A furniture firm needs a tall, freestanding glazed display cabinet with doors, for dining rooms in older houses. Owners want crockery or books on show behind glass in the upper part, and linen and stores out of sight below. It stands against a wall among pale country furniture with visible grain, and owners should be able to repair and refinish it at home. The rooms are dry in winter and damp in summer (35 to 65 % humidity), and the doors must open freely all year. Fastening them must need no key.

The firm sells about 120 a year, in small batches. Its woodworking shop can saw, mould, mortise, turn, veneer, CNC-rout, spray and oil. It buys from board and timber merchants, foundries, glaziers, sheet-metal shops, plastics moulders, spring makers and ironmongers.

| Need | Target or limit |
|---|---|
| Space, over everything | 1,250 wide, 480 from the wall, 2,200 mm high |
| Skirting board behind it | up to 25 mm thick |
| Empty mass, for two carriers | 100 kg |
| Storage | five levels, 260 mm deep, 220 mm clear height |
| Load on each level | 400 N spread; sag up to 2 mm when first loaded |
| Sideways push at 1.6 m | 250 N, doors still free |
| Forward tipping | stands empty with every door open; fixed to the wall, bears 200 N at 1.2 m |
| Door opening | at least 160° |
| Gaps round shut doors, as delivered | up to 3.5 mm |
| Fastened doors | stay shut at a 50 N pull on any handle |
| Duty | ten openings a day for 20 years |
| Glass | bears a 100 N hand press; each pane replaceable with hand tools |
| Safety | EN 14749 |
| Factory cost | €1,200 |

**Design reasoning**

## What the room and the load ask for

The cabinet is tall and shallow, so tipping and racking matter more than strength. Five levels at 400 N put 2,000 N into the case. The changing humidity rules out any wide piece of solid wood that is held rigidly across its grain.

I set the case at 1,050 wide, 370 deep and 2,000 high. Shelves 325 deep then take large plates, and the mouldings and handles stay inside the space limits.

## Main choices

| Choice | Taken | Weighed against it | Why the other loses |
|---|---|---|---|
| Doors | Two, 446 wide | One across the opening | Open, it would let the empty case tip at about 25 N at 1.2 m, against 70 N |
| Case wood | Pine | Oak throughout | 0.124 m³ at 700 instead of 500 kg/m³ adds 25 kg and breaks the 100 kg limit; it also costs more |
| Shelves | Fixed in housings | Loose on pins | Loose shelves tie neither the sides nor the back |
| Back | Lapped solid boards | One plywood sheet | Plywood is simpler, but shows a different face behind the glass |
| Fastening | Turn buttons | Magnets | Magnets that resist 50 N demand 50 N at every opening |

The tipping figure comes from moments about the plinth's front edge: case 63 kg × 0.22 m less open doors 25 kg × 0.21 m gives 8.6 kg·m, or 84 N·m. At 1.2 m that is 70 N.

## Shelves that line up with the doors

The shelves are 24 thick. With 400 N and its own 40 N, a shelf sags 5 × 440 × 1,006³ / (384 × 10,000 × 374,400) = 1.6 mm. A 20 mm shelf would sag 2.6 mm and miss the target.

Two shelves lie exactly behind the 24 mm glazing bars and a third behind the lock rail, so no shelf edge crosses a pane. The fourth is behind the panels.

## Keeping the case square

Seven upright back boards cross six horizontal boards, making 42 crossings. Each inner board has two screws 60 apart at every crossing. Each outer board has one screw and a glued edge 75 away. The sideways push loads a screw by 250 × 1,600 / 42 / 60 = 159 N, without counting the face frame. Laps with 2 mm of room let the boards swell.

Sides and shelves move together in the depth of the case, so they may be glued. The cornice and plinth returns run across the sides' grain. Their front screws are fixed and their rear ones slide 3 mm either way in slots.

## Doors that survive the seasons

Each door is a 30 mm oak frame. The panel floats in its grooves: 319 mm swelling by 1.5 % needs 4.8 mm, and it has 5 mm. The 170 mm lock rail is held by one 70 mm tenon in its middle, so both edges can move.

The meeting stiles are rebated, and the right door traps the left by 6 mm. The buttons therefore need to hold only the right door. The meeting gap is 3 mm. Four 70 mm stiles swelling by 0.65 % from mid-range humidity take 1.8 mm of it, and the right door's swinging corner needs 0.4 mm. The pine frame's stiles can swell another 0.7 mm into the opening. That leaves 0.1 mm for making errors, so before release this gap must be redrawn at 3.2 mm and held within 0.3 mm either way.

Three loose-pin butt hinges carry each door. Their pins stand 4 mm ahead of the face, so the doors fold right back. The hinge recesses are 101 long for 100 mm hinges, so the end knuckles turn clear of the door's wood.

## Buttons with a steady grip

A plain screw through a wooden button would loosen as the wood shrinks. A spring under the screw head, squeezed 2 mm at 18.5 N/mm, presses the button on its rail with 37 N. A quarter turn puts 21 mm of button over the door, and a 30° bevel underneath draws a proud door home.

## Tied to the wall

At 200 N and 1.2 m, the brackets must supply (240 − 84) / 1.95 = 80 N, or 40 N each. Slotted steel angles on the top reach 0 to 30 mm behind the back, over the skirting, and stay below the cornice's edge.

## Pieces, materials and processes

At 120 a year, sawing and programmed routing suit almost everything. The handle's wax die is the one special mould. Pine keeps the large case cheap and light; oak goes into the doors and buttons, where narrow sections, pins and rubbing faces need harder wood.

| Pieces | Material and process | What the process asks |
|---|---|---|
| Sides | Edge-glued pine, routed | Grooves 10 deep in 22, all on the inner face |
| Top, floor, shelves | Edge-glued pine, sawn, jig-drilled | Plain rectangles of one length |
| Back boards | Pine, sawn, edges rebated | Lips 5.75 thick |
| Face frame | Pine, mortised and tenoned | Mortise mouths that clear the tenons' round roots |
| Cornice, plinth | Pine, mitred, routed | No undercuts |
| Base rail, batten, door stops | Planed pine, sawn; rail jig-drilled | Plain rectangles |
| Door frames, bars | Oak, routed; mortises squared with a hollow chisel | Rounded mitre roots |
| Panels | Oak, two boards glued, fielded | Tongue 9.5 in a 10 groove |
| Beads, pegs | Oak strip and dowel | Stock sections |
| Buttons | Oak strip, routed | Grain along the length |
| Handles | Brass, investment cast, drilled, tumbled, darkened | A die parted along the bow |
| Button springs | 1 mm spring wire, coiled | Closed ends |

Toughened 4 mm panes, hinges, wall brackets, screws, washers and brads are bought.

## Order of assembly

1. Glue the boards and base rail into one side, close with the other and drive the tie screws.
2. Lay the back boards left to right and screw them down.
3. Glue on the face frame with its batten and upper door stop, then the lower stop and the mouldings. Screw the returns from inside.
4. Screw the frame leaves of the hinges to the case.
5. Build each door from one stile: rails, panel, second stile, pegs, panes, beads, hinges and handle.
6. Hang the left door, then the right, dropping in the hinge pins.
7. Fit the buttons and brackets.

The sill and head rails also fit upside down, so the fitter must check the button's pilot hole.

## Check against the brief

| Target | Verdict |
|---|---|
| Space | Met: 1,110 wide, 431 from the wall with a 25 mm skirting, 2,000 high |
| Skirting | Met: brackets reach 30 mm |
| Mass | Met: pine 62, oak 19, glass 5, metal 2; about 88 kg |
| Storage | Met: 288 deep at the floor's door stop, 250 clear at the tightest level |
| Load and sag | Met: 1.6 mm when new |
| Sideways push | To be tested; 159 N a screw |
| Tipping | Stands empty with doors open: met. Wall-fixed pull: to be tested with the actual wall fixings |
| Opening | Met: 186° |
| Gaps | 2 to 3 mm as drawn; the meeting gap must still be changed to 3.2 ± 0.3 mm, which keeps it within 3.5 mm. Free movement all year: to be tested with that gap |
| 50 N pull | Met, after about 3 mm of give: the top button's share is about 30 N, which levers at most 100 N onto its screw; 24 mm of thread in pine bears over 1,000 N |
| Duty | To be tested |
| Glass | Hand press: to be tested. Replacement: met, by prising off four beads and cutting the dabs of silicone at the pane's edges |
| EN 14749 | To be tested |
| Cost | Not costed; the pine case and stock hardware serve it, but materials, bought parts and shop time must be priced against €1,200 before release |
| No key, home refinishing | Met: the buttons turn by hand, and the solid wood can be sanded, bleached and oiled again |

I accept these weak spots, except the tipping, which stays open:

- Years of full load will add creep to the shelves' sag.
- Unfixed, the open cabinet tips at a modest pull, so the wall brackets are compulsory. Their wall screws aren't in the model yet; these must be chosen, and a fixing warning written for the owner.
- If a bracket's screws slip, the case can come forward until the slot ends: 10 mm when set for a 20 mm skirting.
- The buttons start to lift at a pull of about 20 N, before their seats catch the screw heads and they hold hard.
- The handle leaves 22.5 mm for fingers at its crown only.
- The pegs are a plain drive fit and do not draw the joints tight, so the doors need clamps while the glue sets.
- The door gaps are unsealed and let in some dust.

design.py (build123d, millimetres) builds the pieces and their assembly, and ends with product, the parts list, where each made piece names the folder of its shop programs. Its other words: bodies: what moves as one, the first standing still; joins: how the copies of a body hold; joints: a tree, each at 0 in the pose drawn; after: joints that move first; holds_by: the pair that keeps a setting, or hand, or load; stops: copies that meet at the end of a range; springs: their two ends; order: each copy with the way it comes from, and how far; show: about six seconds of the product at work; carries: the load of its use; yearly: how many are made in a year; spec: the ratings, loads, sizes and flows of such a product; turn: leaves its place by turning.

FILE: design.py
"""Half-glazed two-door cabinet: a bleached pine case with bleached oak doors."""
from math import asin, atan, degrees, radians, tan

from build123d import *


# Case; its face lies at y = 0
HEIGHT, WIDTH, DEPTH = 2000, 1050, 370
FIT, SLIDE = 0.2, 0.5  # room in glued joints, and round laps and tongues that move with the seasons
# Sides, deck, shelves and top are edge-glued from strips and drawn in one
SIDE_T, BOARD_T, HOUSING = 22, 24, 10
LOW_SHELF_Z, MID_SHELF_Z = 570, 996  # upper faces
SHELF_SETBACK, STOP_L, STOP_W, STOP_T = 3, 200, 40, 12  # shut, the doors touch only two short stops
BASE_RAIL_W, BATTEN_W, BATTEN_T = 100, 40, 20
TOP_TIE_Y, BASE_TIE_Z = (70, 195, 320), (35, 70)  # screws through the sides, under cornice and plinth
BACK_N, BACK_PITCH, BACK_T, BACK_GAP, BACK_Z = 7, 146, 12, 2, 10
BACK_LAP, BACK_SCREW_PITCH = 10, 60  # two screws at each crossing of an inner board keep the case square
FRAME_W, FRAME_T, FRAME_REBATE = 75, 30, 8  # thickness and rebate
SILL_Z, HEAD_Z = 140, 1872  # the door opening

# Cornice and plinth: (height at which a step begins or ends, its projection)
CORNICE_H, CORNICE_STEPS = 80, [(0, 11), (11, 17), (42, 24), (57, 30)]
PLINTH_STEPS = [(88, 12), (78, 18)]
NOSE_R, COVE_R, VEE_Z, VEE = 6, 10, 25, 2
RETURN_SCREW_Y, RETURN_SCREW_Z = (70, 300), 52
SLOT_W, SLOT_TRAVEL = 5, 6  # the rear screws slide as the side moves

# Doors
GAP, HINGE_GAP, MEET_GAP = 2, 2.5, 3  # the four stiles swell 1.8 toward the meeting gap
DOOR_T, LAP, LAP_REBATE, LAP_PLAY = 30, 9, 10, 0.5  # thickness and lapped meeting edges
STILE_W, BOTTOM_RAIL_W, LOCK_RAIL_W, BAR_W = 70, 80, 170, 24
PANEL_SIGHT, PANE_SIGHT, PANES = 610, 250, 3
LIP_W, LIP_T, QUIRK, OVOLO_R = 9, 10, 2, 5  # the moulded lip round each opening
MITRE_R = 4.5  # the root of each mitre is round
MITRE_ROOM = 1  # the lock rail swells from its middle toward the mitres on both edges
MORTISE_W, MORTISE_DEPTH, MOUTH_OVER, MOUTH_DEPTH = 10, 31, 7, 4  # the mouth takes the tenon's round root
TENON_L, TENON_W, WIDE_TENON_W, STUB_L, ROOT_R = 30, 36, 70, 12, 3
PEG_D, PEG_HOLE, PEG_POINT, PEG_TIP, PEG_PITCH = 6, 5.9, 4, 4, 44  # drive fit and point
BORDER, FIELD_STEP = 54, 4
PANEL_T, PANEL_ROOM, PANEL_END_ROOM, PANE_ROOM, GLASS_T = 18, 2.5, 3, 1.5, 4
BEAD_W, BEAD_T = 6, 12  # the glass rebate is as wide as its bead
PIN_FROM_END, PIN_PILOT = (38, 58), 1  # pins pass each other in the bars

# Hardware
HINGE_L, HINGE_PITCH, HINGE_OUT, KNUCKLE_D, KNUCKLES = 100, 720, 4, 10, 5
LEAF_W, LEAF_T, LEAF_R, RECESS, HINGE_PIN_D, HINGE_PLAY = 30, 2.5, 6, 2, 5, 0.1
LEAF_HOLES = (-36, 0, 36)
RECESS_L = HINGE_L + 2 * SLIDE  # the end knuckles turn clear of the wood; the screws place the leaves
HANDLE_Z, FOOT_PITCH, FOOT_W, FOOT_H, FOOT_D, FOOT_T, FOOT_HOLES = 1125, 106, 32, 17, 22, 3, 20
BOW_SPAN, BOW_RISE, BOW_BLEND, BOW_D = 102, 29, 1.5, (9, 11.5, 13, 11.5, 9)
BUTTON_L, BUTTON_W, BUTTON_T, BUTTON_R, BUTTON_X, BUTTON_OFF = 54, 24, 14, 3, 57, 19
RAMP_H, RAMP_ANGLE = 1.5, 30  # the button's bevelled underside draws the door home
SEAT_D, SEAT_DEPTH = 9.5, 10  # for washer, spring and screw head
WASHER_D, WASHER_BORE, WASHER_T = 9, 4.3, 0.8  # ISO 7089 M4
# The spring presses the button on its rail with 37 N; the screw can be taken up
SPRING_D, SPRING_WIRE, SPRING_COILS, SPRING_FREE, SPRING_L = 7.5, 1, 2, 8, 6
# Empty, with its doors open, the cabinet tips at under 6 degrees: two brackets on top tie it to the wall
BRACKET_X, BRACKET_L, BRACKET_H, BRACKET_W, BRACKET_T = 365, 120, 55, 30, 2
BRACKET_HOLES, WALL_HOLES, WALL_HOLE_D = (35, 65), (25, 45), 5.5  # from the back, and above the top
BRACKET_TRAVEL, SKIRTING = 30, 20  # the slot reaches over a skirting of up to 30; set for 20
CASE_SCREW, HINGE_SCREW, HANDLE_SCREW = (4, 35), (3.5, 25), (3, 20)
TIE_SCREW, BUTTON_SCREW, BRACKET_SCREW = (4, 45), (4, 35), (4, 20)
ROUND_HEAD_H, HEAD_SLOT_W, HEAD_SLOT_DEPTH = 2.8, 1, 1.6  # DIN 96, for button and bracket screws
PILOT = {CASE_SCREW: 2.8, HINGE_SCREW: 2.5, HANDLE_SCREW: 2.2}
CLEAR = {CASE_SCREW: 4.5, HINGE_SCREW: 4, HANDLE_SCREW: 3.4}
RETURN_PILOT, BACK_PILOT, BRACKET_PILOT, TIE_PILOT = 14, 25, 20, 33.5  # depths
BUTTON_PILOT, HINGE_PILOT, HANDLE_PILOT = 26, 26, 19
LONG_PIN, SHORT_PIN = (1.2, 20), (1.2, 16)  # brass brads in the beads

# Sizes that follow
INNER_W = WIDTH - 2 * SIDE_T
BOARD_L = INNER_W + 2 * HOUSING
BACK_Y = DEPTH - BACK_T
DECK_D = BACK_Y - FRAME_T
SHELF_D = DECK_D - SHELF_SETBACK
BACK_W = BACK_PITCH - BACK_GAP
BACK_EDGE = (BOARD_L - (BACK_N - 1) * BACK_PITCH) / 2  # from an outer board's middle to the side's rebate
BACK_LIP = (BACK_T - SLIDE) / 2
BASE_H = SILL_Z - BOARD_T  # the deck lies level with the sill
CORNICE_Z = HEIGHT - CORNICE_H
TOP_Z = CORNICE_Z + BOARD_T  # the top is housed behind the cornice
SIDE_SCREW_Z = (RETURN_SCREW_Z, CORNICE_Z + RETURN_SCREW_Z)
OPENING_W = WIDTH - 2 * FRAME_W
DOOR_W, DOOR_H, DOOR_Z = (OPENING_W - MEET_GAP) / 2 - HINGE_GAP, HEAD_Z - SILL_Z - 2 * GAP, SILL_Z + GAP
FLAT_W = STILE_W - LIP_W
RAIL_L = DOOR_W - 2 * FLAT_W  # between the shoulders
CHEEK = (DOOR_T - MORTISE_W + FIT) / 2  # from a face to the tenon
PANEL_W, PANEL_H = RAIL_L - 2 * PANEL_ROOM, PANEL_SIGHT + 2 * LIP_W - PANEL_END_ROOM
FIELD_W, FIELD_H = RAIL_L - 2 * (LIP_W + BORDER), PANEL_SIGHT - 2 * BORDER
TONGUE_Y = LIP_T + SLIDE / 2  # from a face to the panel's tongue
FIELD_Y = DOOR_T - TONGUE_Y - PANEL_T
LIGHT_H = PANE_SIGHT + 2 * LIP_W  # between the lands
LEDGE = LIP_W - BEAD_W  # what the glass rebate leaves behind a lip
REBATE_W, REBATE_H = RAIL_L - 2 * LEDGE, LIGHT_H - 2 * LEDGE
RAIL_PINS = (PIN_FROM_END[0] - REBATE_W / 2, REBATE_W / 2 - PIN_FROM_END[1])
STILE_PINS = (PIN_FROM_END[0] - REBATE_H / 2, REBATE_H / 2 - PIN_FROM_END[0])
SEAT_Z = BUTTON_T - SEAT_DEPTH  # from the frame's face
HEAD_SEAT_Z = SEAT_Z + WASHER_T + SPRING_L
HINGE_X = (OPENING_W - HINGE_GAP) / 2
LEAF_FACE = HINGE_GAP / 2 + RECESS - LEAF_T  # from the hinge's axis

# Heights on a door, from its lower edge; a land is the flat of a rail, between its lips
BOTTOM_LAND = (0, BOTTOM_RAIL_W - LIP_W)
LOCK_LAND = (BOTTOM_RAIL_W + PANEL_SIGHT + LIP_W, BOTTOM_RAIL_W + PANEL_SIGHT + LOCK_RAIL_W - LIP_W)
PANE_Z = [LOCK_LAND[1] + LIGHT_H / 2 + i * (PANE_SIGHT + BAR_W) for i in range(PANES)]
BAR_LANDS = [(low + LIGHT_H / 2, high - LIGHT_H / 2) for low, high in zip(PANE_Z, PANE_Z[1:])]
TOP_LAND = (PANE_Z[-1] + LIGHT_H / 2, DOOR_H)
NOTCHES = [(-LIP_W, BOTTOM_LAND[1]), (LOCK_LAND[0] - MITRE_ROOM, LOCK_LAND[1] + MITRE_ROOM), *BAR_LANDS,
           (TOP_LAND[0], DOOR_H + LIP_W)]
LOCK_Z = sum(LOCK_LAND) / 2
TENONS = {BOTTOM_LAND: (BOTTOM_LAND[1] - MOUTH_OVER - TENON_W / 2, TENON_W), LOCK_LAND: (LOCK_Z, WIDE_TENON_W),
          TOP_LAND: (TOP_LAND[0] + MOUTH_OVER + TENON_W / 2, TENON_W)}  # height and width
STUB_W = BAR_W - 2 * BEAD_W  # the web between a bar's rebates
STUBS = [(sum(land) / 2, STUB_W) for land in BAR_LANDS]
PEG_Z = [TENONS[BOTTOM_LAND][0], LOCK_Z - PEG_PITCH / 2, LOCK_Z + PEG_PITCH / 2, TENONS[TOP_LAND][0]]
HINGE_Z = [DOOR_H / 2 + i * HINGE_PITCH for i in (-1, 0, 1)]
FOOT_SCREWS = [(i * FOOT_HOLES / 2, k * FOOT_PITCH / 2) for k in (-1, 1) for i in (-1, 1)]

# Places in the case
FRAME_TENONS = [(SILL_Z / 2, WIDE_TENON_W), ((HEAD_Z + HEIGHT) / 2, WIDE_TENON_W)]
SHELF_Z = [LOW_SHELF_Z, MID_SHELF_Z] + [DOOR_Z + top + LIP_W for _, top in BAR_LANDS]  # two lie behind the bars
BOARD_Z = [SILL_Z, *SHELF_Z, TOP_Z]
BACK_X = [(i - (BACK_N - 1) / 2) * BACK_PITCH for i in range(BACK_N)]
BACK_SCREW_X = [BACK_X[0], *[x + i * BACK_SCREW_PITCH / 2 for x in BACK_X[1:-1] for i in (-1, 1)], BACK_X[-1]]
BACK_SCREW_Z = [z - BOARD_T / 2 for z in BOARD_Z]
TIES = [(y, TOP_Z - BOARD_T / 2) for y in TOP_TIE_Y] + [(BACK_Y - SIDE_T / 2, z) for z in BASE_TIE_Z]
TOP_TIES = [(y - FRAME_T, -BOARD_T / 2) for y in TOP_TIE_Y]
BASE_TIES = [(SIDE_T / 2, z - BASE_H) for z in BASE_TIE_Z]
BRACKET_SCREWS = [(s * BRACKET_X, DEPTH - y) for s in (-1, 1) for y in BRACKET_HOLES]

CUT = Mode.SUBTRACT
STANDING, HANGING = (Align.CENTER, Align.CENTER, Align.MIN), (Align.CENTER, Align.CENTER, Align.MAX)
TO_FRONT, TO_BACK, TO_RIGHT = Rot(90, 0, 0), Rot(-90, 0, 0), Rot(0, 90, 0)  # where +z is turned to


def block(xs, ys, zs, mode=Mode.ADD):
    """A box between two values on each axis."""
    with Locations((sum(xs) / 2, sum(ys) / 2, sum(zs) / 2)):
        Box(xs[1] - xs[0], ys[1] - ys[0], zs[1] - zs[0], mode=mode)


def about(size, middle=0):
    return middle - size / 2, middle + size / 2


def other_hand(part):
    return mirror(part, Plane.YZ)


def plank(length, depth, height):
    with BuildPart() as part:
        Box(length, depth, height, align=(Align.CENTER, Align.MIN, Align.MAX))
    return part.part


def screw_hole(screw):
    CounterSinkHole(CLEAR[screw] / 2, screw[0], counter_sink_angle=90)


def cut_mortises(tenons, depth, mouth=True):
    """Square mortises in the edge at x = 0, for tenons of (height, width)."""
    for z, width in tenons:
        block((-depth, LIP_W), about(MORTISE_W, DOOR_T / 2), about(width + FIT, z), CUT)
        if mouth:
            with BuildSketch(Plane.YZ) as slot:
                with Locations((DOOR_T / 2, z)):
                    SlotOverall(width + 2 * MOUTH_OVER, MORTISE_W, rotation=90)
            extrude(slot.sketch, MOUTH_DEPTH, both=True, mode=CUT)


def cut_tie_pilots(places):
    """Pilot holes at (y, z) in both ends of a board."""
    with Locations([Pos(s * BOARD_L / 2, y, z) * Rot(0, 90 * s, 0) for s in (-1, 1) for y, z in places]):
        Hole(PILOT[CASE_SCREW] / 2, TIE_PILOT)


def cut_hinge_seats(x, facing, z0):
    """Recesses and pilot holes for three leaves in the edge at x."""
    with BuildSketch(Plane.YZ.offset(x)) as seats:
        with Locations([(-HINGE_OUT, z0 + z) for z in HINGE_Z]):
            RectangleRounded(2 * LEAF_W + FIT, RECESS_L, LEAF_R)
    extrude(seats.sketch, -facing * RECESS, mode=CUT)
    with Locations([Pos(x, DOOR_T / 2, z0 + z + dz) * Rot(0, 90 * facing, 0) for z in HINGE_Z for dz in LEAF_HOLES]):
        Hole(PILOT[HINGE_SCREW] / 2, HINGE_PILOT)


def add_tenons(length, z, width):
    """A tenon on both ends of a rail, with the cutter's radius at its root."""
    with BuildSketch(Plane.XZ.offset(-CHEEK)) as tenons:
        with Locations((0, z)):
            Rectangle(length + 2 * TENON_L, width)
            Rectangle(length, width + 2 * ROOT_R + 2)
        fillet([v for v in tenons.vertices() if abs(v.X) < length / 2 + 1 and abs(v.Y - z) < width / 2 + 1], ROOT_R)
    extrude(tenons.sketch, DOOR_T - 2 * CHEEK, dir=(0, 1, 0))


# ---- Case

def make_left_side():
    """Inner face at x = 0, housed for the boards and the base rail, rebated for the back."""
    front, rear = RETURN_SCREW_Y
    head = 2 * CASE_SCREW[0]
    with BuildPart() as part:
        block((-SIDE_T, 0), (FRAME_T - FRAME_REBATE, DEPTH), (0, HEIGHT))
        for z in BOARD_Z:
            block((-HOUSING, 0), (0, DEPTH), (z - BOARD_T, z + FIT), CUT)
        block((-HOUSING, 0), (BACK_Y, DEPTH), (0, HEIGHT), CUT)
        block((-HOUSING, 0), (BACK_Y - SIDE_T, BACK_Y), (0, BASE_H), CUT)
        with Locations([Pos(0, front, z) * TO_RIGHT for z in SIDE_SCREW_Z]):
            screw_hole(CASE_SCREW)
        with Locations([Pos(-SIDE_T, y, z) * Rot(0, -90, 0) for y, z in TIES]):
            screw_hole(CASE_SCREW)
        for width, depth, taper in (SLOT_W, SIDE_T, 0), (head, head / 4, 45):  # countersunk slots
            with BuildSketch(Plane.YZ):
                with Locations([(rear, z) for z in SIDE_SCREW_Z]):
                    SlotCenterToCenter(SLOT_TRAVEL, width)
            extrude(amount=-depth, taper=taper, mode=CUT)
    return part.part


def make_right_side():
    return other_hand(make_left_side())


def housed_board(depth):
    """Its rear edge takes the back's screws."""
    with BuildPart() as part:
        add(plank(BOARD_L, depth, BOARD_T))
        with Locations([Pos(x, depth, -BOARD_T / 2) * TO_BACK for x in BACK_SCREW_X]):
            Hole(PILOT[CASE_SCREW] / 2, BACK_PILOT)
    return part.part


def make_deck():
    return housed_board(DECK_D)


def make_shelf():
    return housed_board(SHELF_D)


def make_top():
    with BuildPart() as part:
        add(housed_board(DECK_D))
        cut_tie_pilots(TOP_TIES)
        with Locations([(x, y - FRAME_T) for x, y in BRACKET_SCREWS]):
            Hole(PILOT[CASE_SCREW] / 2, BRACKET_PILOT)
    return part.part


def make_base_rail():
    with BuildPart() as part:
        add(plank(BOARD_L, SIDE_T, BASE_RAIL_W))
        cut_tie_pilots(BASE_TIES)
    return part.part


def make_batten():
    """It carries the deck's front edge."""
    return plank(OPENING_W, BATTEN_T, BATTEN_W)


def make_door_stop():
    """It lies behind the meeting stiles, far from the hinges."""
    return plank(STOP_L, STOP_W, STOP_T)


def lapped_board(left_lap, right_lap):
    """Outer face at y = 0. Each board laps over the one to its left; an edge without a lap is glued to a side."""
    left, right = about(BACK_W)
    xs = (left - BACK_LAP if left_lap else -BACK_EDGE, right if right_lap else BACK_EDGE)
    screws = about(BACK_SCREW_PITCH) if left_lap and right_lap else [0]
    with BuildPart() as part:
        block(xs, (-BACK_T, 0), (BACK_Z, TOP_Z))
        if left_lap:
            block((left - BACK_LAP, left), (-BACK_T, -BACK_LIP), (BACK_Z, TOP_Z), CUT)
        if right_lap:
            block((right - BACK_LAP, right), (BACK_LIP - BACK_T, 0), (BACK_Z, TOP_Z), CUT)
        with Locations([Pos(x, 0, z) * TO_BACK for x in screws for z in BACK_SCREW_Z]):
            screw_hole(CASE_SCREW)
    return part.part


def make_start_board():
    return lapped_board(False, True)


def make_back_board():
    return lapped_board(True, True)


def make_end_board():
    return lapped_board(True, False)


def make_left_frame_stile():
    """Inner edge at x = 0; the side lies in the rebate behind."""
    with BuildPart() as part:
        block((-FRAME_W, 0), (0, FRAME_T), (0, HEIGHT))
        block((-FRAME_W, SIDE_T - FRAME_W), (FRAME_T - FRAME_REBATE, FRAME_T), (0, HEIGHT), CUT)
        cut_mortises(FRAME_TENONS, MORTISE_DEPTH)
        cut_hinge_seats(0, 1, DOOR_Z)
    return part.part


def make_right_frame_stile():
    return other_hand(make_left_frame_stile())


def frame_rail(width, button_z):
    with BuildPart() as part:
        block(about(OPENING_W), (0, FRAME_T), (0, width))
        add_tenons(OPENING_W, width / 2, WIDE_TENON_W)
        with Locations(Pos(BUTTON_X, 0, button_z) * TO_FRONT):
            Hole(PILOT[CASE_SCREW] / 2, BUTTON_PILOT)
    return part.part


def make_sill_rail():
    return frame_rail(SILL_Z, SILL_Z - BUTTON_OFF)


def make_head_rail():
    return frame_rail(HEIGHT - HEAD_Z, BUTTON_OFF)


def cornice_section():
    """From below: two ovolos, a vee, a cove, a fillet and the fascia."""
    (_, cove_x), (cove_z, _) = CORNICE_STEPS[1:3]
    with BuildSketch() as section:
        for z, out in CORNICE_STEPS:
            with Locations((0, z)):
                Rectangle(out, CORNICE_H - z, align=Align.MIN)
        fillet([section.vertices().sort_by_distance((out, z))[0] for z, out in CORNICE_STEPS if z != cove_z], NOSE_R)
        with Locations((cove_x + COVE_R, cove_z)):
            Circle(COVE_R, mode=CUT)
        Polygon((cove_x - VEE, VEE_Z), (cove_x, VEE_Z - VEE), (cove_x, VEE_Z + VEE), align=None, mode=CUT)
    return section.sketch


def plinth_section():
    with BuildSketch() as section:
        for z, out in PLINTH_STEPS:
            Rectangle(out, z, align=Align.MIN)
        fillet([section.vertices().sort_by_distance((out, z))[0] for z, out in PLINTH_STEPS], NOSE_R)
    return section.sketch


def moulding(section, length, both_ends=False):
    """Its back at x = 0, running along +y from a mitre at y = 0."""
    with BuildPart() as part:
        with BuildSketch(Plane.XZ.offset(CORNICE_H)):
            add(section)
        extrude(amount=length + CORNICE_H * (2 if both_ends else 1), dir=(0, 1, 0))
        split(bisect_by=Plane((0, 0, 0), z_dir=(1, 1, 0)))
        if both_ends:
            split(bisect_by=Plane((0, length, 0), z_dir=(1, -1, 0)))
        else:
            with Locations([Pos(0, y, RETURN_SCREW_Z) * Rot(0, -90, 0) for y in RETURN_SCREW_Y]):
                Hole(PILOT[CASE_SCREW] / 2, RETURN_PILOT)
    return part.part


def make_front_cornice():
    return moulding(cornice_section(), WIDTH, both_ends=True)


def make_right_cornice():
    return moulding(cornice_section(), DEPTH)


def make_left_cornice():
    return other_hand(make_right_cornice())


def make_front_plinth():
    return moulding(plinth_section(), WIDTH, both_ends=True)


def make_right_plinth():
    return moulding(plinth_section(), DEPTH)


def make_left_plinth():
    return other_hand(make_right_plinth())


# ---- Doors

def lip_section(grooved):
    """The ovolo lip on an edge at x = 0; behind it lies the panel's groove or the glass rebate."""
    with BuildSketch() as section:
        with BuildLine():
            foot = QUIRK + OVOLO_R
            Polyline((foot, foot), (LIP_W, foot), (LIP_W, LIP_T), (0, LIP_T), (0, QUIRK), (QUIRK, QUIRK))
            RadiusArc((QUIRK, QUIRK), (foot, foot), -OVOLO_R)
        make_face()
        with Locations((0, DOOR_T)):
            Rectangle(*(LIP_W, LIP_T) if grooved else (LEDGE, DOOR_T - LIP_T), align=(Align.MIN, Align.MAX))
    return section.sketch


def door_stile():
    """Shoulder line at x = 0; the lips point to +x and are mitred away for each rail."""
    with BuildPart() as part:
        with BuildSketch():
            Rectangle(FLAT_W, DOOR_T, align=(Align.MAX, Align.MIN))
            add(lip_section(grooved=True))
        extrude(amount=DOOR_H)
        block((0, LEDGE), (LIP_T, DOOR_T), (LOCK_Z, DOOR_H))  # the groove ends at the lock rail
        block((LEDGE, LIP_W), (LIP_T, DOOR_T), (LOCK_Z, DOOR_H), CUT)  # glass rebate
        for low, high in NOTCHES:
            with BuildSketch(Plane.XZ) as notch:
                Polygon((0, high), (0, low), (LIP_W, low - LIP_W), (LIP_W, high + LIP_W), align=None)
                fillet(notch.vertices().group_by(Axis.X)[0], MITRE_R)
            extrude(amount=-DOOR_T, mode=CUT)
        cut_mortises(TENONS.values(), MORTISE_DEPTH)
        cut_mortises(STUBS, STUB_L + 1, mouth=False)
        with Locations([Pos(-TENON_L / 2, 0, z) * TO_FRONT for z in PEG_Z]):
            Hole(PEG_HOLE / 2)
    return part.part


def make_left_hinge_stile():
    with BuildPart() as part:
        add(door_stile())
        cut_hinge_seats(-FLAT_W, -1, 0)
    return part.part


def make_right_hinge_stile():
    return other_hand(make_left_hinge_stile())

def meeting_stile(lap_xs, lap_y, mode):
    with BuildPart() as part:
        add(door_stile())
        block(lap_xs, (lap_y, DOOR_T), (0, DOOR_H), mode)
        with Locations([Pos(x - FLAT_W / 2, 0, HANDLE_Z - DOOR_Z + z) * TO_FRONT for x, z in FOOT_SCREWS]):
            Hole(PILOT[HANDLE_SCREW] / 2, HANDLE_PILOT)
    return part.part


def make_right_meeting_stile():
    """Rebated behind, so that it traps the left door."""
    return meeting_stile((-FLAT_W, LAP_REBATE - FLAT_W), DOOR_T / 2, CUT)


def make_left_meeting_stile():
    return other_hand(meeting_stile((-FLAT_W - LAP, -FLAT_W), DOOR_T / 2 + LAP_PLAY, Mode.ADD))


def door_rail(land, below=None, above=None):
    """The land starts at z = 0; below and above name what that edge holds, "pane" or "panel"."""
    width, end = land[1] - land[0], RAIL_L / 2
    pegs = [z - land[0] for z in PEG_Z if land[0] < z < land[1]]
    with BuildPart() as part:
        with BuildSketch(Plane.ZY):
            Rectangle(width, DOOR_T, align=Align.MIN)
            if below:
                add(lip_section(below == "panel").mirror(Plane.YZ))
            if above:
                add(Pos(width, 0) * lip_section(above == "panel"))
        extrude(amount=end, both=True)
        with BuildSketch(Plane.XZ) as mitres:
            half = [(end - LIP_W, -LIP_W), (end, 0), (end, width), (end - LIP_W, width + LIP_W)]
            Polygon(*half, *[(-x, z) for x, z in reversed(half)], align=None)
            _, lower, upper, _ = mitres.vertices().group_by(Axis.Y)
            fillet([*(lower if below else []), *(upper if above else [])], MITRE_R)
        extrude(amount=-DOOR_T, mode=Mode.INTERSECT)
        if land in TENONS:
            z, tenon_w = TENONS[land]
            add_tenons(RAIL_L, z - land[0], tenon_w)
            with Locations([Pos(x, 0, z) * TO_FRONT for x in about(RAIL_L + TENON_L) for z in pegs]):
                Hole(PEG_HOLE / 2)
        else:
            block(about(RAIL_L + 2 * STUB_L), (CHEEK, DOOR_T - CHEEK), about(STUB_W, width / 2))
    return part.part


def make_bottom_rail():
    return door_rail(BOTTOM_LAND, above="panel")


def make_lock_rail():
    """The wide rail is glued and pegged in its middle only; both edges are free to move."""
    return door_rail(LOCK_LAND, below="panel", above="pane")


def make_top_rail():
    return door_rail(TOP_LAND, below="pane")


def make_glazing_bar():
    return door_rail(BAR_LANDS[0], below="pane", above="pane")


def make_panel_board():
    """Half of a raised and fielded panel; two are glued edge to edge at x = 0."""
    with BuildPart() as part:
        block(about(PANEL_W), (TONGUE_Y, DOOR_T - TONGUE_Y), about(PANEL_H))
        with BuildSketch(Plane.XZ.offset(-TONGUE_Y)):
            Rectangle(FIELD_W + 2 * BORDER, PANEL_SIGHT)
        with BuildSketch(Plane.XZ.offset(-FIELD_Y - FIELD_STEP)) as field:
            Rectangle(FIELD_W, FIELD_H)
        loft()
        extrude(field.sketch, FIELD_STEP)
        split(bisect_by=Plane.YZ)
    return part.part


def make_peg():
    """A pointed dowel, driven dry and sanded flush."""
    with BuildPart() as part:
        with BuildSketch(Plane.XZ):
            Polygon((0, 0), (0, -DOOR_T), (PEG_TIP / 2, -DOOR_T), (PEG_D / 2, PEG_POINT - DOOR_T), (PEG_D / 2, 0), align=None)
        revolve()
    return part.part


def bead(length, pins):
    """Mitred strip, drilled for its brads; the face that lies against the rebate is at z = 0."""
    with BuildPart() as part:
        with BuildSketch(Plane.XZ):
            Trapezoid(length, BEAD_W, 45, align=(Align.CENTER, Align.MIN))
        extrude(amount=BEAD_T / 2, both=True)
        with Locations([(x, 0, BEAD_W) for x in pins]):
            Hole(PIN_PILOT / 2)
    return part.part


def make_rail_bead():
    return bead(REBATE_W, RAIL_PINS)


def make_stile_bead():
    return bead(REBATE_H - MITRE_ROOM, STILE_PINS)


def handle_casting():
    """A swelling bow on two lobed feet, which stand on z = 0."""
    bow = Edge.make_three_point_arc((0, -BOW_SPAN / 2, 0), (0, 0, BOW_RISE), (0, BOW_SPAN / 2, 0))
    with BuildPart() as part:
        for i, d in enumerate(BOW_D):
            along = i / (len(BOW_D) - 1)
            with BuildSketch(Plane(bow @ along, x_dir=(1, 0, 0), z_dir=bow % along)):
                Circle(d / 2)
        loft()
        split(bisect_by=Plane.XY)
        with BuildSketch():
            with Locations([(0, y) for y in about(FOOT_PITCH)]):
                SlotOverall(FOOT_W, FOOT_H)
                Circle(FOOT_D / 2)
        extrude(amount=FOOT_T)
        fillet(part.edges().filter_by(GeomType.BSPLINE).filter_by_position(Axis.Z, *about(FIT, FOOT_T)), BOW_BLEND)
    return part.part


def make_handle():
    with BuildPart() as part:
        add(handle_casting())
        with Locations([(x, y, FOOT_T) for x, y in FOOT_SCREWS]):
            screw_hole(HANDLE_SCREW)
    return part.part


def make_button():
    with BuildPart() as part:
        with BuildSketch():
            with Locations(((BUTTON_L - BUTTON_W) / 2, 0)):
                SlotOverall(BUTTON_L, BUTTON_W)
        extrude(amount=BUTTON_T)
        fillet(part.edges().group_by(Axis.Z)[-1], BUTTON_R)
        underside = part.faces().sort_by(Axis.Z)[0]
        chamfer(underside.edges(), RAMP_H / tan(radians(RAMP_ANGLE)), RAMP_H, reference=underside)
        with Locations((0, 0, BUTTON_T)):
            CounterBoreHole(CLEAR[CASE_SCREW] / 2, SEAT_D / 2, SEAT_DEPTH)
    return part.part


def make_button_spring():
    with BuildPart() as part:
        Cylinder(SPRING_D / 2, SPRING_L, align=STANDING)
        Hole(SPRING_D / 2 - SPRING_WIRE)
    return part.part


# ---- Bought parts

def make_pane():
    with BuildPart() as part:
        block(about(REBATE_W - 2 * PANE_ROOM), (0, GLASS_T), about(REBATE_H - 2 * PANE_ROOM))
    return part.part


def hinge_leaf(side, first):
    """A leaf of a 100 x 60 loose-pin butt hinge, with every second knuckle from the first."""
    pitch, face = HINGE_L / KNUCKLES, side * LEAF_FACE
    knuckles = [(0, 0, (i + 0.5) * pitch - HINGE_L / 2) for i in range(KNUCKLES)]
    with BuildPart() as part:
        with BuildSketch(Plane.YZ.offset(face)) as plate:
            Rectangle(LEAF_W, HINGE_L, align=(Align.MIN, Align.CENTER))
            fillet(plate.vertices().group_by(Axis.X)[-1], LEAF_R)
        extrude(amount=side * LEAF_T)
        Cylinder(KNUCKLE_D / 2, HINGE_L)
        with Locations(knuckles[1 - first::2]):
            Box(KNUCKLE_D + 1, KNUCKLE_D + 1, pitch + HINGE_PLAY, mode=CUT)
        Hole(HINGE_PIN_D / 2)
        with Locations([Pos(face, HINGE_OUT + DOOR_T / 2, z) * Rot(0, -90 * side, 0) for z in LEAF_HOLES]):
            screw_hole(HINGE_SCREW)
    return part.part


def make_frame_leaf():
    return hinge_leaf(-1, 0)


def make_door_leaf():
    return hinge_leaf(1, 1)


def make_hinge_pin():
    with BuildPart() as part:
        Cylinder((HINGE_PIN_D - HINGE_PLAY) / 2, HINGE_L, align=HANGING)
        Cylinder(HINGE_PIN_D / 2 + 1, 1.5, align=STANDING)
    return part.part


def make_screw(d, length):
    """Countersunk wood screw."""
    with BuildPart() as part:
        with BuildSketch(Plane.XZ):
            Polygon((0, 0), (0, -length), (d / 2, 1.2 * d - length), (d / 2, -d / 2), (d, 0), align=None)
        revolve()
    return part.part


def make_round_head_screw(d, length):
    """Slotted wood screw; its head bears at z = 0."""
    with BuildPart() as part:
        with BuildSketch(Plane.XZ):
            Ellipse(d, ROUND_HEAD_H)
            Rectangle(d, ROUND_HEAD_H, align=Align.MIN, mode=Mode.INTERSECT)
            Polygon((0, 0), (0, -length), (d / 2, 1.2 * d - length), (d / 2, 0), align=None)
        revolve()
        block(about(2 * d), about(HEAD_SLOT_W), (ROUND_HEAD_H - HEAD_SLOT_DEPTH, ROUND_HEAD_H), CUT)
    return part.part


def make_brad(d, length):
    with BuildPart() as part:
        Cylinder(d / 2, length, align=HANGING)
        Cylinder(d, d / 3, align=STANDING)
    return part.part


def make_flat_washer():
    with BuildPart() as part:
        Cylinder(WASHER_D / 2, WASHER_T, align=STANDING)
        Hole(WASHER_BORE / 2)
    return part.part


def make_wall_bracket():
    """A stock angle bracket with a slotted foot; its upright leg lies against the wall at y = 0."""
    near, far = BRACKET_HOLES[0], BRACKET_HOLES[1] + BRACKET_TRAVEL
    with BuildPart() as part:
        block(about(BRACKET_W), (-BRACKET_L, 0), (0, BRACKET_T))
        block(about(BRACKET_W), (-BRACKET_T, 0), (0, BRACKET_H))
        with BuildSketch():
            with Locations((0, -(near + far) / 2)):
                SlotCenterToCenter(far - near, CLEAR[CASE_SCREW], rotation=90)
        extrude(amount=BRACKET_T, mode=CUT)
        with Locations([Pos(0, 0, z) * TO_BACK for z in WALL_HOLES]):
            Hole(WALL_HOLE_D / 2)
    return part.part


def placed(piece, places):
    return [place * piece for place in places]


if __name__ == "__main__":
    SIDES = (-1, 1)  # left, right
    doors = [Pos(s * (DOOR_W + MEET_GAP) / 2, 0, DOOR_Z) for s in SIDES]
    lights = [door * Pos(0, LIP_T, z) for door in doors for z in PANE_Z]
    bead_y = GLASS_T + BEAD_T / 2
    rail_beads = [light * Rot(0, a, 0) * Pos(0, bead_y, -REBATE_H / 2) for light in lights for a in (0, 180)]
    stile_beads = [light * Rot(0, a, 0) * Pos(0, bead_y, -REBATE_W / 2) for light in lights for a in (90, 270)]
    short_pins = [b * Pos(x, 0, BEAD_W) for b in rail_beads for x in RAIL_PINS]
    long_pins = [b * Pos(x, 0, BEAD_W) for b in stile_beads for x in STILE_PINS]
    panels = [door * Pos(0, 0, BOTTOM_LAND[1] + PANEL_H / 2) * Rot(0, a, 0) for door in doors for a in (0, 180)]
    pegs = [door * Pos(x, 0, z) * TO_FRONT for door in doors for x in about(RAIL_L + TENON_L) for z in PEG_Z]
    axes = [Pos(s * HINGE_X, -HINGE_OUT, DOOR_Z + z) for s in SIDES for z in HINGE_Z]
    hinges = axes[:3] + [axis * Rot(0, 180, 0) for axis in axes[3:]]
    hinge_screws = [hinge * Pos(s * LEAF_FACE, HINGE_OUT + DOOR_T / 2, z) * Rot(0, -90 * s, 0)
                    for s in SIDES for hinge in hinges for z in LEAF_HOLES]
    handles = [Pos(s * (MEET_GAP + FLAT_W) / 2, 0, HANDLE_Z) * TO_FRONT for s in SIDES]
    pivots = [Pos(BUTTON_X, 0, z) * TO_FRONT for z in (SILL_Z - BUTTON_OFF, HEAD_Z + BUTTON_OFF)]
    backs = [Pos(x, DEPTH, 0) for x in BACK_X]
    ties = [Pos(s * WIDTH / 2, y, z) * Rot(0, 90 * s, 0) for s in SIDES for y, z in TIES]
    stops = [Pos(0, FRAME_T, SILL_Z + STOP_T), Pos(0, FRAME_T, HEAD_Z - STOP_T) * TO_FRONT]
    return_screws = [Pos(s * INNER_W / 2, y, z) * Rot(0, -90 * s, 0) for s in SIDES for z in SIDE_SCREW_Z for y in RETURN_SCREW_Y]
    front = Pos(-WIDTH / 2, 0, 0) * Rot(0, 0, -90)
    case_screw = make_screw(*CASE_SCREW)

    assembly = Compound(children=[
        Pos(-INNER_W / 2, 0, 0) * make_left_side(),  # Left side-1
        Pos(INNER_W / 2, 0, 0) * make_right_side(),  # Right side-1
        Pos(0, FRAME_T, SILL_Z) * make_deck(),  # Deck-1
        Pos(0, FRAME_T, TOP_Z) * make_top(),  # Top-1
        *placed(make_shelf(), [Pos(0, FRAME_T + SHELF_SETBACK, z) for z in SHELF_Z]),  # Shelf
        Pos(0, BACK_Y - SIDE_T, BASE_H) * make_base_rail(),  # Base rail-1
        *placed(make_screw(*TIE_SCREW), ties),  # Tie screw
        backs[0] * make_start_board(),  # Start board-1
        *placed(make_back_board(), backs[1:-1]),  # Back board
        backs[-1] * make_end_board(),  # End board-1
        *placed(case_screw, [Pos(x, DEPTH, z) * TO_BACK for x in BACK_SCREW_X for z in BACK_SCREW_Z]),  # Back screw
        Pos(-OPENING_W / 2, 0, 0) * make_left_frame_stile(),  # Left frame stile-1
        Pos(OPENING_W / 2, 0, 0) * make_right_frame_stile(),  # Right frame stile-1
        Pos(0, 0, 0) * make_sill_rail(),  # Sill rail-1
        Pos(0, 0, HEAD_Z) * make_head_rail(),  # Head rail-1
        Pos(0, FRAME_T, BASE_H) * make_batten(),  # Batten-1
        *placed(make_door_stop(), stops),  # Door stop
        front * make_front_plinth(),  # Front plinth-1
        Pos(-WIDTH / 2, 0, 0) * make_left_plinth(),  # Left plinth-1
        Pos(WIDTH / 2, 0, 0) * make_right_plinth(),  # Right plinth-1
        Pos(0, 0, CORNICE_Z) * front * make_front_cornice(),  # Front cornice-1
        Pos(-WIDTH / 2, 0, CORNICE_Z) * make_left_cornice(),  # Left cornice-1
        Pos(WIDTH / 2, 0, CORNICE_Z) * make_right_cornice(),  # Right cornice-1
        *placed(case_screw, return_screws),  # Return screw
        doors[0] * Pos(-RAIL_L / 2, 0, 0) * make_left_hinge_stile(),  # Left hinge stile-1
        doors[0] * Pos(RAIL_L / 2, 0, 0) * make_left_meeting_stile(),  # Left meeting stile-1
        doors[1] * Pos(-RAIL_L / 2, 0, 0) * make_right_meeting_stile(),  # Right meeting stile-1
        doors[1] * Pos(RAIL_L / 2, 0, 0) * make_right_hinge_stile(),  # Right hinge stile-1
        *placed(make_bottom_rail(), doors),  # Bottom rail
        *placed(make_lock_rail(), [door * Pos(0, 0, LOCK_LAND[0]) for door in doors]),  # Lock rail
        *placed(make_top_rail(), [door * Pos(0, 0, TOP_LAND[0]) for door in doors]),  # Top rail
        *placed(make_glazing_bar(), [door * Pos(0, 0, z) for door in doors for z, _ in BAR_LANDS]),  # Glazing bar
        *placed(make_panel_board(), panels),  # Panel board
        *placed(make_peg(), pegs),  # Peg
        *placed(make_pane(), lights),  # Pane
        *placed(make_rail_bead(), rail_beads),  # Rail bead
        *placed(make_stile_bead(), stile_beads),  # Stile bead
        *placed(make_brad(*SHORT_PIN), short_pins),  # Short brad
        *placed(make_brad(*LONG_PIN), long_pins),  # Long brad
        *placed(make_frame_leaf(), hinges),  # Frame leaf
        *placed(make_door_leaf(), hinges),  # Door leaf
        *placed(make_hinge_pin(), [axis * Pos(0, 0, HINGE_L / 2) for axis in axes]),  # Hinge pin
        *placed(make_screw(*HINGE_SCREW), hinge_screws),  # Hinge screw
        *placed(make_handle(), handles),  # Handle
        *placed(make_screw(*HANDLE_SCREW), [h * Pos(x, y, FOOT_T) for h in handles for x, y in FOOT_SCREWS]),  # Handle screw
        *placed(make_button(), pivots),  # Button
        *placed(make_flat_washer(), [pivot * Pos(0, 0, SEAT_Z) for pivot in pivots]),  # Flat washer
        *placed(make_button_spring(), [pivot * Pos(0, 0, SEAT_Z + WASHER_T) for pivot in pivots]),  # Button spring
        *placed(make_round_head_screw(*BUTTON_SCREW), [pivot * Pos(0, 0, HEAD_SEAT_Z) for pivot in pivots]),  # Button screw
        *placed(make_wall_bracket(), [Pos(s * BRACKET_X, DEPTH + SKIRTING, TOP_Z) for s in SIDES]),  # Wall bracket
        *placed(make_round_head_screw(*BRACKET_SCREW), [Pos(x, y, TOP_Z + BRACKET_T) for x, y in BRACKET_SCREWS]),  # Bracket screw
    ])


# ---- How it goes together and moves

def names(piece, count, batch=0):
    """The names of one batch of copies; batch 0 is the left door's, 1 the right door's."""
    return [f"{piece}-{batch * count + i + 1}" for i in range(count)]


def put(copies, way, travel=60):
    return {"put": copies, "from": way, "travel": travel}


def glued(these, those):
    return [[a, b, "glue"] for a in these for b in those]


LEFT, RIGHT, FRONT, BEHIND, ABOVE = [-1, 0, 0], [1, 0, 0], [0, -1, 0], [0, 1, 0], [0, 0, 1]
SHELVES = names("Shelf", len(SHELF_Z)) + ["Deck-1"]
BOARDS = SHELVES + ["Top-1"]
STILES = [["Left hinge stile-1", "Left meeting stile-1"], ["Right meeting stile-1", "Right hinge stile-1"]]
DOOR_SWING = round(180 + 2 * degrees(atan(HINGE_OUT / (WIDTH / 2 - HINGE_X))), 1)  # back onto the frame
LOW_OVER, TOP_OVER = (round(degrees(asin((room - BUTTON_OFF - BUTTON_W / 2) / (BUTTON_L - BUTTON_W))), 1)
                      for room in (SILL_Z - PLINTH_STEPS[0][0], CORNICE_Z - HEAD_Z))  # buttons onto the mouldings


def return_screw_steps(n, inward):
    """The plinth's screws are reached from underneath, the cornice's from above."""
    return [{"put": names("Return screw", 2, 2 * n + k), "path": [[inward, 0, 0], [0, 0, way]]}
            for k, way in enumerate((-BASE_H, CORNICE_H))]


def rails(n):
    return names("Bottom rail", 1, n) + names("Lock rail", 1, n) + names("Glazing bar", 2, n) + names("Top rail", 1, n)


def door_joins(n):
    panel = names("Panel board", 2, n)
    return [*glued(rails(n), STILES[n]),  # on the tenons only
            *glued(names("Pane", PANES, n), STILES[n]),  # dabs of silicone at their edges; the beads hold them
            [*panel, "glue"],
            *[[board, f"Bottom rail-{n + 1}", "rests"] for board in panel],  # floats in grooves all round
            *[[peg, stile, "press"] for k, stile in enumerate(STILES[n]) for peg in names("Peg", len(PEG_Z), 2 * n + k)]]

def door_steps(n):
    edge = (LEFT, RIGHT)[n]
    return [{"put": STILES[n][:1]}, put(rails(n), RIGHT),
            {"group": f"panel {n + 1}", "steps": [{"put": names("Panel board", 1, 2 * n)}, put(names("Panel board", 1, 2 * n + 1), LEFT)]},
            put([f"@panel {n + 1}"], RIGHT, DOOR_W), put(STILES[n][1:], RIGHT), put(names("Peg", 8, n), FRONT),
            put(names("Pane", PANES, n), BEHIND), put(names("Rail bead", 6, n), BEHIND), put(names("Stile bead", 6, n), BEHIND),
            *[put([name for pane in range(PANES * n, PANES * (n + 1)) for name in names(brad, 2, 2 * pane + k)], way, 30)
              for brad, ways in (("Short brad", (ABOVE, [0, 0, -1])), ("Long brad", (RIGHT, LEFT))) for k, way in enumerate(ways)],
            put(names("Door leaf", 3, n), edge), put(names("Hinge screw", 9, 2 + n), edge),
            put(names("Handle", 1, n), FRONT), put(names("Handle screw", 4, n), FRONT)]


def door_copies(n):
    return [name for step in door_steps(n) for name in step.get("put", []) if name[0] != "@"] + names("Panel board", 2, n)


def hinge_axis(side):
    return {"at": [side * HINGE_X, -HINGE_OUT, DOOR_Z + DOOR_H / 2], "axis": [0, 0, side]}


def made(material, finish, *pieces):
    return {name: {"folder": name.lower().replace(" ", "_"), "material": material, "finish": finish} for name in pieces}


def round_head(d, length):
    return {"bought": f"round-head wood screw DIN 96 {d} x {length}", "material": "cold-heading steel C10C", "finish": "zinc steel",
            "threads": [{"male": True, "d": d, "pitch": -0.45 * d, "from": [0, 0, -0.3 * length], "to": [0, 0, -length]}]}


HINGE = {"bought": "loose-pin butt hinge 100 x 60", "material": "mild steel S235", "finish": "blackened steel"}

product = {
    "name": "Half-glazed two-door cabinet",
    "yearly": 120,
    "pieces": {  # the wood is sanded, eased at its edges and bleached by hand before it is oiled
        **made("pine", "#e9dac6 bleached pine", "Left side", "Right side", "Deck", "Top", "Shelf", "Base rail",
               "Start board", "Back board", "End board",
               "Left frame stile", "Right frame stile", "Sill rail", "Head rail", "Batten", "Door stop",
               "Front plinth", "Left plinth", "Right plinth", "Front cornice", "Left cornice", "Right cornice"),
        **made("oak", "#e2d7cd bleached oak", "Left hinge stile", "Left meeting stile", "Right meeting stile", "Right hinge stile",
               "Bottom rail", "Lock rail", "Top rail", "Glazing bar", "Panel board", "Peg", "Rail bead", "Stile bead", "Button"),
        **made("brass CC754S", "#7d7b68 patinated brass", "Handle"),
        **made("spring steel", "steel", "Button spring"),
        "Pane": {"bought": f"toughened glass {REBATE_W - 2 * PANE_ROOM:g} x {REBATE_H - 2 * PANE_ROOM:g} x {GLASS_T}", "material": "glass", "finish": "clear"},
        "Frame leaf": HINGE, "Door leaf": HINGE, "Hinge pin": HINGE,
        "Hinge screw": {"bought": "WOOD %gx%g" % HINGE_SCREW, "finish": "blackened steel"},
        "Handle screw": {"bought": "WOOD %gx%g" % HANDLE_SCREW, "finish": "#7d7b68 patinated brass"},
        "Back screw": {"bought": "WOOD %gx%g" % CASE_SCREW},
        "Return screw": {"bought": "WOOD %gx%g" % CASE_SCREW},
        "Tie screw": {"bought": "WOOD %gx%g" % TIE_SCREW},
        "Button screw": {**round_head(*BUTTON_SCREW), "finish": "blackened steel"},
        "Bracket screw": round_head(*BRACKET_SCREW),
        "Wall bracket": {"bought": f"slotted angle bracket {BRACKET_L} x {BRACKET_H} x {BRACKET_W} x {BRACKET_T}",
                         "material": "mild steel S235", "finish": "zinc steel"},
        "Flat washer": {"bought": "ISO7089 M4"},
        "Long brad": {"bought": "brad nail %g x %g" % LONG_PIN, "material": "brass C260", "finish": "brass"},
        "Short brad": {"bought": "brad nail %g x %g" % SHORT_PIN, "material": "brass C260", "finish": "brass"},
    },
    "bodies": {"case": ["Left side-1"], "left door": door_copies(0), "right door": door_copies(1),
               "low button": ["Button-1", "Flat washer-1"], "top button": ["Button-2", "Flat washer-2"]},
    "joins": [
        *glued(BOARDS + ["Base rail-1"], ["Left side-1", "Right side-1"]),
        ["Start board-1", "Left side-1", "glue"], ["End board-1", "Right side-1", "glue"],
        *glued(["Deck-1"], ["Base rail-1", "Door stop-1"]),
        *glued(["Sill rail-1", "Head rail-1"], ["Left frame stile-1", "Right frame stile-1"]),  # on the tenons only
        ["Left frame stile-1", "Left side-1", "glue"], ["Right frame stile-1", "Right side-1", "glue"],
        *glued(["Sill rail-1"], ["Deck-1", "Batten-1", "Front plinth-1"]),
        *glued(["Head rail-1"], ["Top-1", "Door stop-2", "Front cornice-1"]),
        *glued(["Front plinth-1"], ["Left plinth-1", "Right plinth-1"]),
        *glued(["Front cornice-1"], ["Left cornice-1", "Right cornice-1"]),
        *door_joins(0), *door_joins(1),
    ],
    "joints": [  # the buttons lie clear at 0; at 90 they bar the right door, whose lap bars the left one
        {"name": "right door", "type": "hinge", "on": "case", "moves": "right door", **hinge_axis(1), "range": [0, DOOR_SWING]},
        {"name": "left door", "type": "hinge", "on": "case", "moves": "left door", **hinge_axis(-1), "range": [0, DOOR_SWING],
         "after": {"right door": 90}},
        {"name": "low button", "type": "hinge", "on": "case", "moves": "low button", "at": [BUTTON_X, 0, SILL_Z - BUTTON_OFF],
         "axis": FRONT, "range": [-LOW_OVER, 180 + LOW_OVER], "holds_by": ["Button-1", "Sill rail-1"]},
        {"name": "top button", "type": "hinge", "on": "case", "moves": "top button", "at": [BUTTON_X, 0, HEAD_Z + BUTTON_OFF],
         "axis": BEHIND, "range": [-TOP_OVER, 180 + TOP_OVER], "holds_by": ["Button-2", "Head rail-1"]},
    ],
    "springs": [{"copy": f"Button spring-{i}", "from": [body, [BUTTON_X, -SEAT_Z - WASHER_T, z]], "to": ["case", [BUTTON_X, -HEAD_SEAT_Z, z]]}
                for i, body, z in ((1, "low button", SILL_Z - BUTTON_OFF), (2, "top button", HEAD_Z + BUTTON_OFF))],
    "stops": [  # shut, a door also meets the upper stop; open, all its rails meet the frame
        {"joint": "right door", "at": 0, "between": ["Right meeting stile-1", "Door stop-1"]},
        {"joint": "left door", "at": 0, "between": ["Left meeting stile-1", "Door stop-1"]},
        {"joint": "right door", "at": DOOR_SWING, "between": ["Lock rail-2", "Right frame stile-1"]},
        {"joint": "left door", "at": DOOR_SWING, "between": ["Lock rail-1", "Left frame stile-1"]},
        *[{"joint": "low button", "at": a, "between": ["Button-1", "Front plinth-1"]} for a in (-LOW_OVER, 180 + LOW_OVER)],
        *[{"joint": "top button", "at": a, "between": ["Button-2", "Front cornice-1"]} for a in (-TOP_OVER, 180 + TOP_OVER)],
    ],
    "order": [  # the case lies on trestles until its mouldings are on
        {"put": ["Left side-1"]}, put(BOARDS, RIGHT), put(["Base rail-1"], RIGHT),
        put(["Right side-1"], RIGHT), put(names("Tie screw", len(TIES), 0), LEFT), put(names("Tie screw", len(TIES), 1), RIGHT),
        *[put([board], BEHIND) for board in ["Start board-1", *names("Back board", BACK_N - 2), "End board-1"]],
        put(names("Back screw", len(BACK_SCREW_X) * len(BACK_SCREW_Z)), BEHIND),
        {"group": "face frame", "steps": [{"put": ["Left frame stile-1"]}, put(["Sill rail-1", "Head rail-1"], RIGHT),
                                          put(["Right frame stile-1"], RIGHT), put(["Batten-1", "Door stop-2"], BEHIND)]},
        put(["@face frame"], FRONT), put(["Door stop-1"], FRONT, FRAME_T + 2 * STOP_W), put(["Front plinth-1", "Front cornice-1"], FRONT),
        put(["Left plinth-1", "Left cornice-1"], LEFT), *return_screw_steps(0, 2 * FRAME_W),
        put(["Right plinth-1", "Right cornice-1"], RIGHT), *return_screw_steps(1, -2 * FRAME_W),
        put(names("Frame leaf", 3, 0), RIGHT), put(names("Hinge screw", 9, 0), RIGHT),
        put(names("Frame leaf", 3, 1), LEFT), put(names("Hinge screw", 9, 1), LEFT),
        {"group": "left door", "steps": door_steps(0)},
        {**put(["@left door"], FRONT), "turn": {**hinge_axis(-1), "angle": 90}}, put(names("Hinge pin", 3, 0), ABOVE, HINGE_L + 5),
        {"group": "right door", "steps": door_steps(1)},
        {**put(["@right door"], FRONT), "turn": {**hinge_axis(1), "angle": 90}}, put(names("Hinge pin", 3, 1), ABOVE, HINGE_L + 5),
        *[put(names(piece, 2), FRONT) for piece in ("Button", "Flat washer", "Button spring", "Button screw")],
        put(names("Wall bracket", 2), ABOVE, CORNICE_H), put(names("Bracket screw", 4), ABOVE, CORNICE_H),
    ],
    "show": [
        {"move": {"right door": 110}, "seconds": 1.2}, {"move": {"left door": 110}, "seconds": 1.2},
        {"move": {"left door": 0}, "seconds": 1.2}, {"move": {"right door": 0}, "seconds": 1.2},
        {"move": {"low button": 90, "top button": 90}, "seconds": 0.8}, {"move": {"low button": 0, "top button": 0}, "seconds": 0.8},
    ],
    "carries": [{"on": SHELVES, "newtons": 400 * len(SHELVES)}],  # 40 kg on the floor and on each shelf
    "spec": {"size": [WIDTH + 2 * CORNICE_STEPS[-1][1], DEPTH + SKIRTING + CORNICE_STEPS[-1][1], HEIGHT]},
}
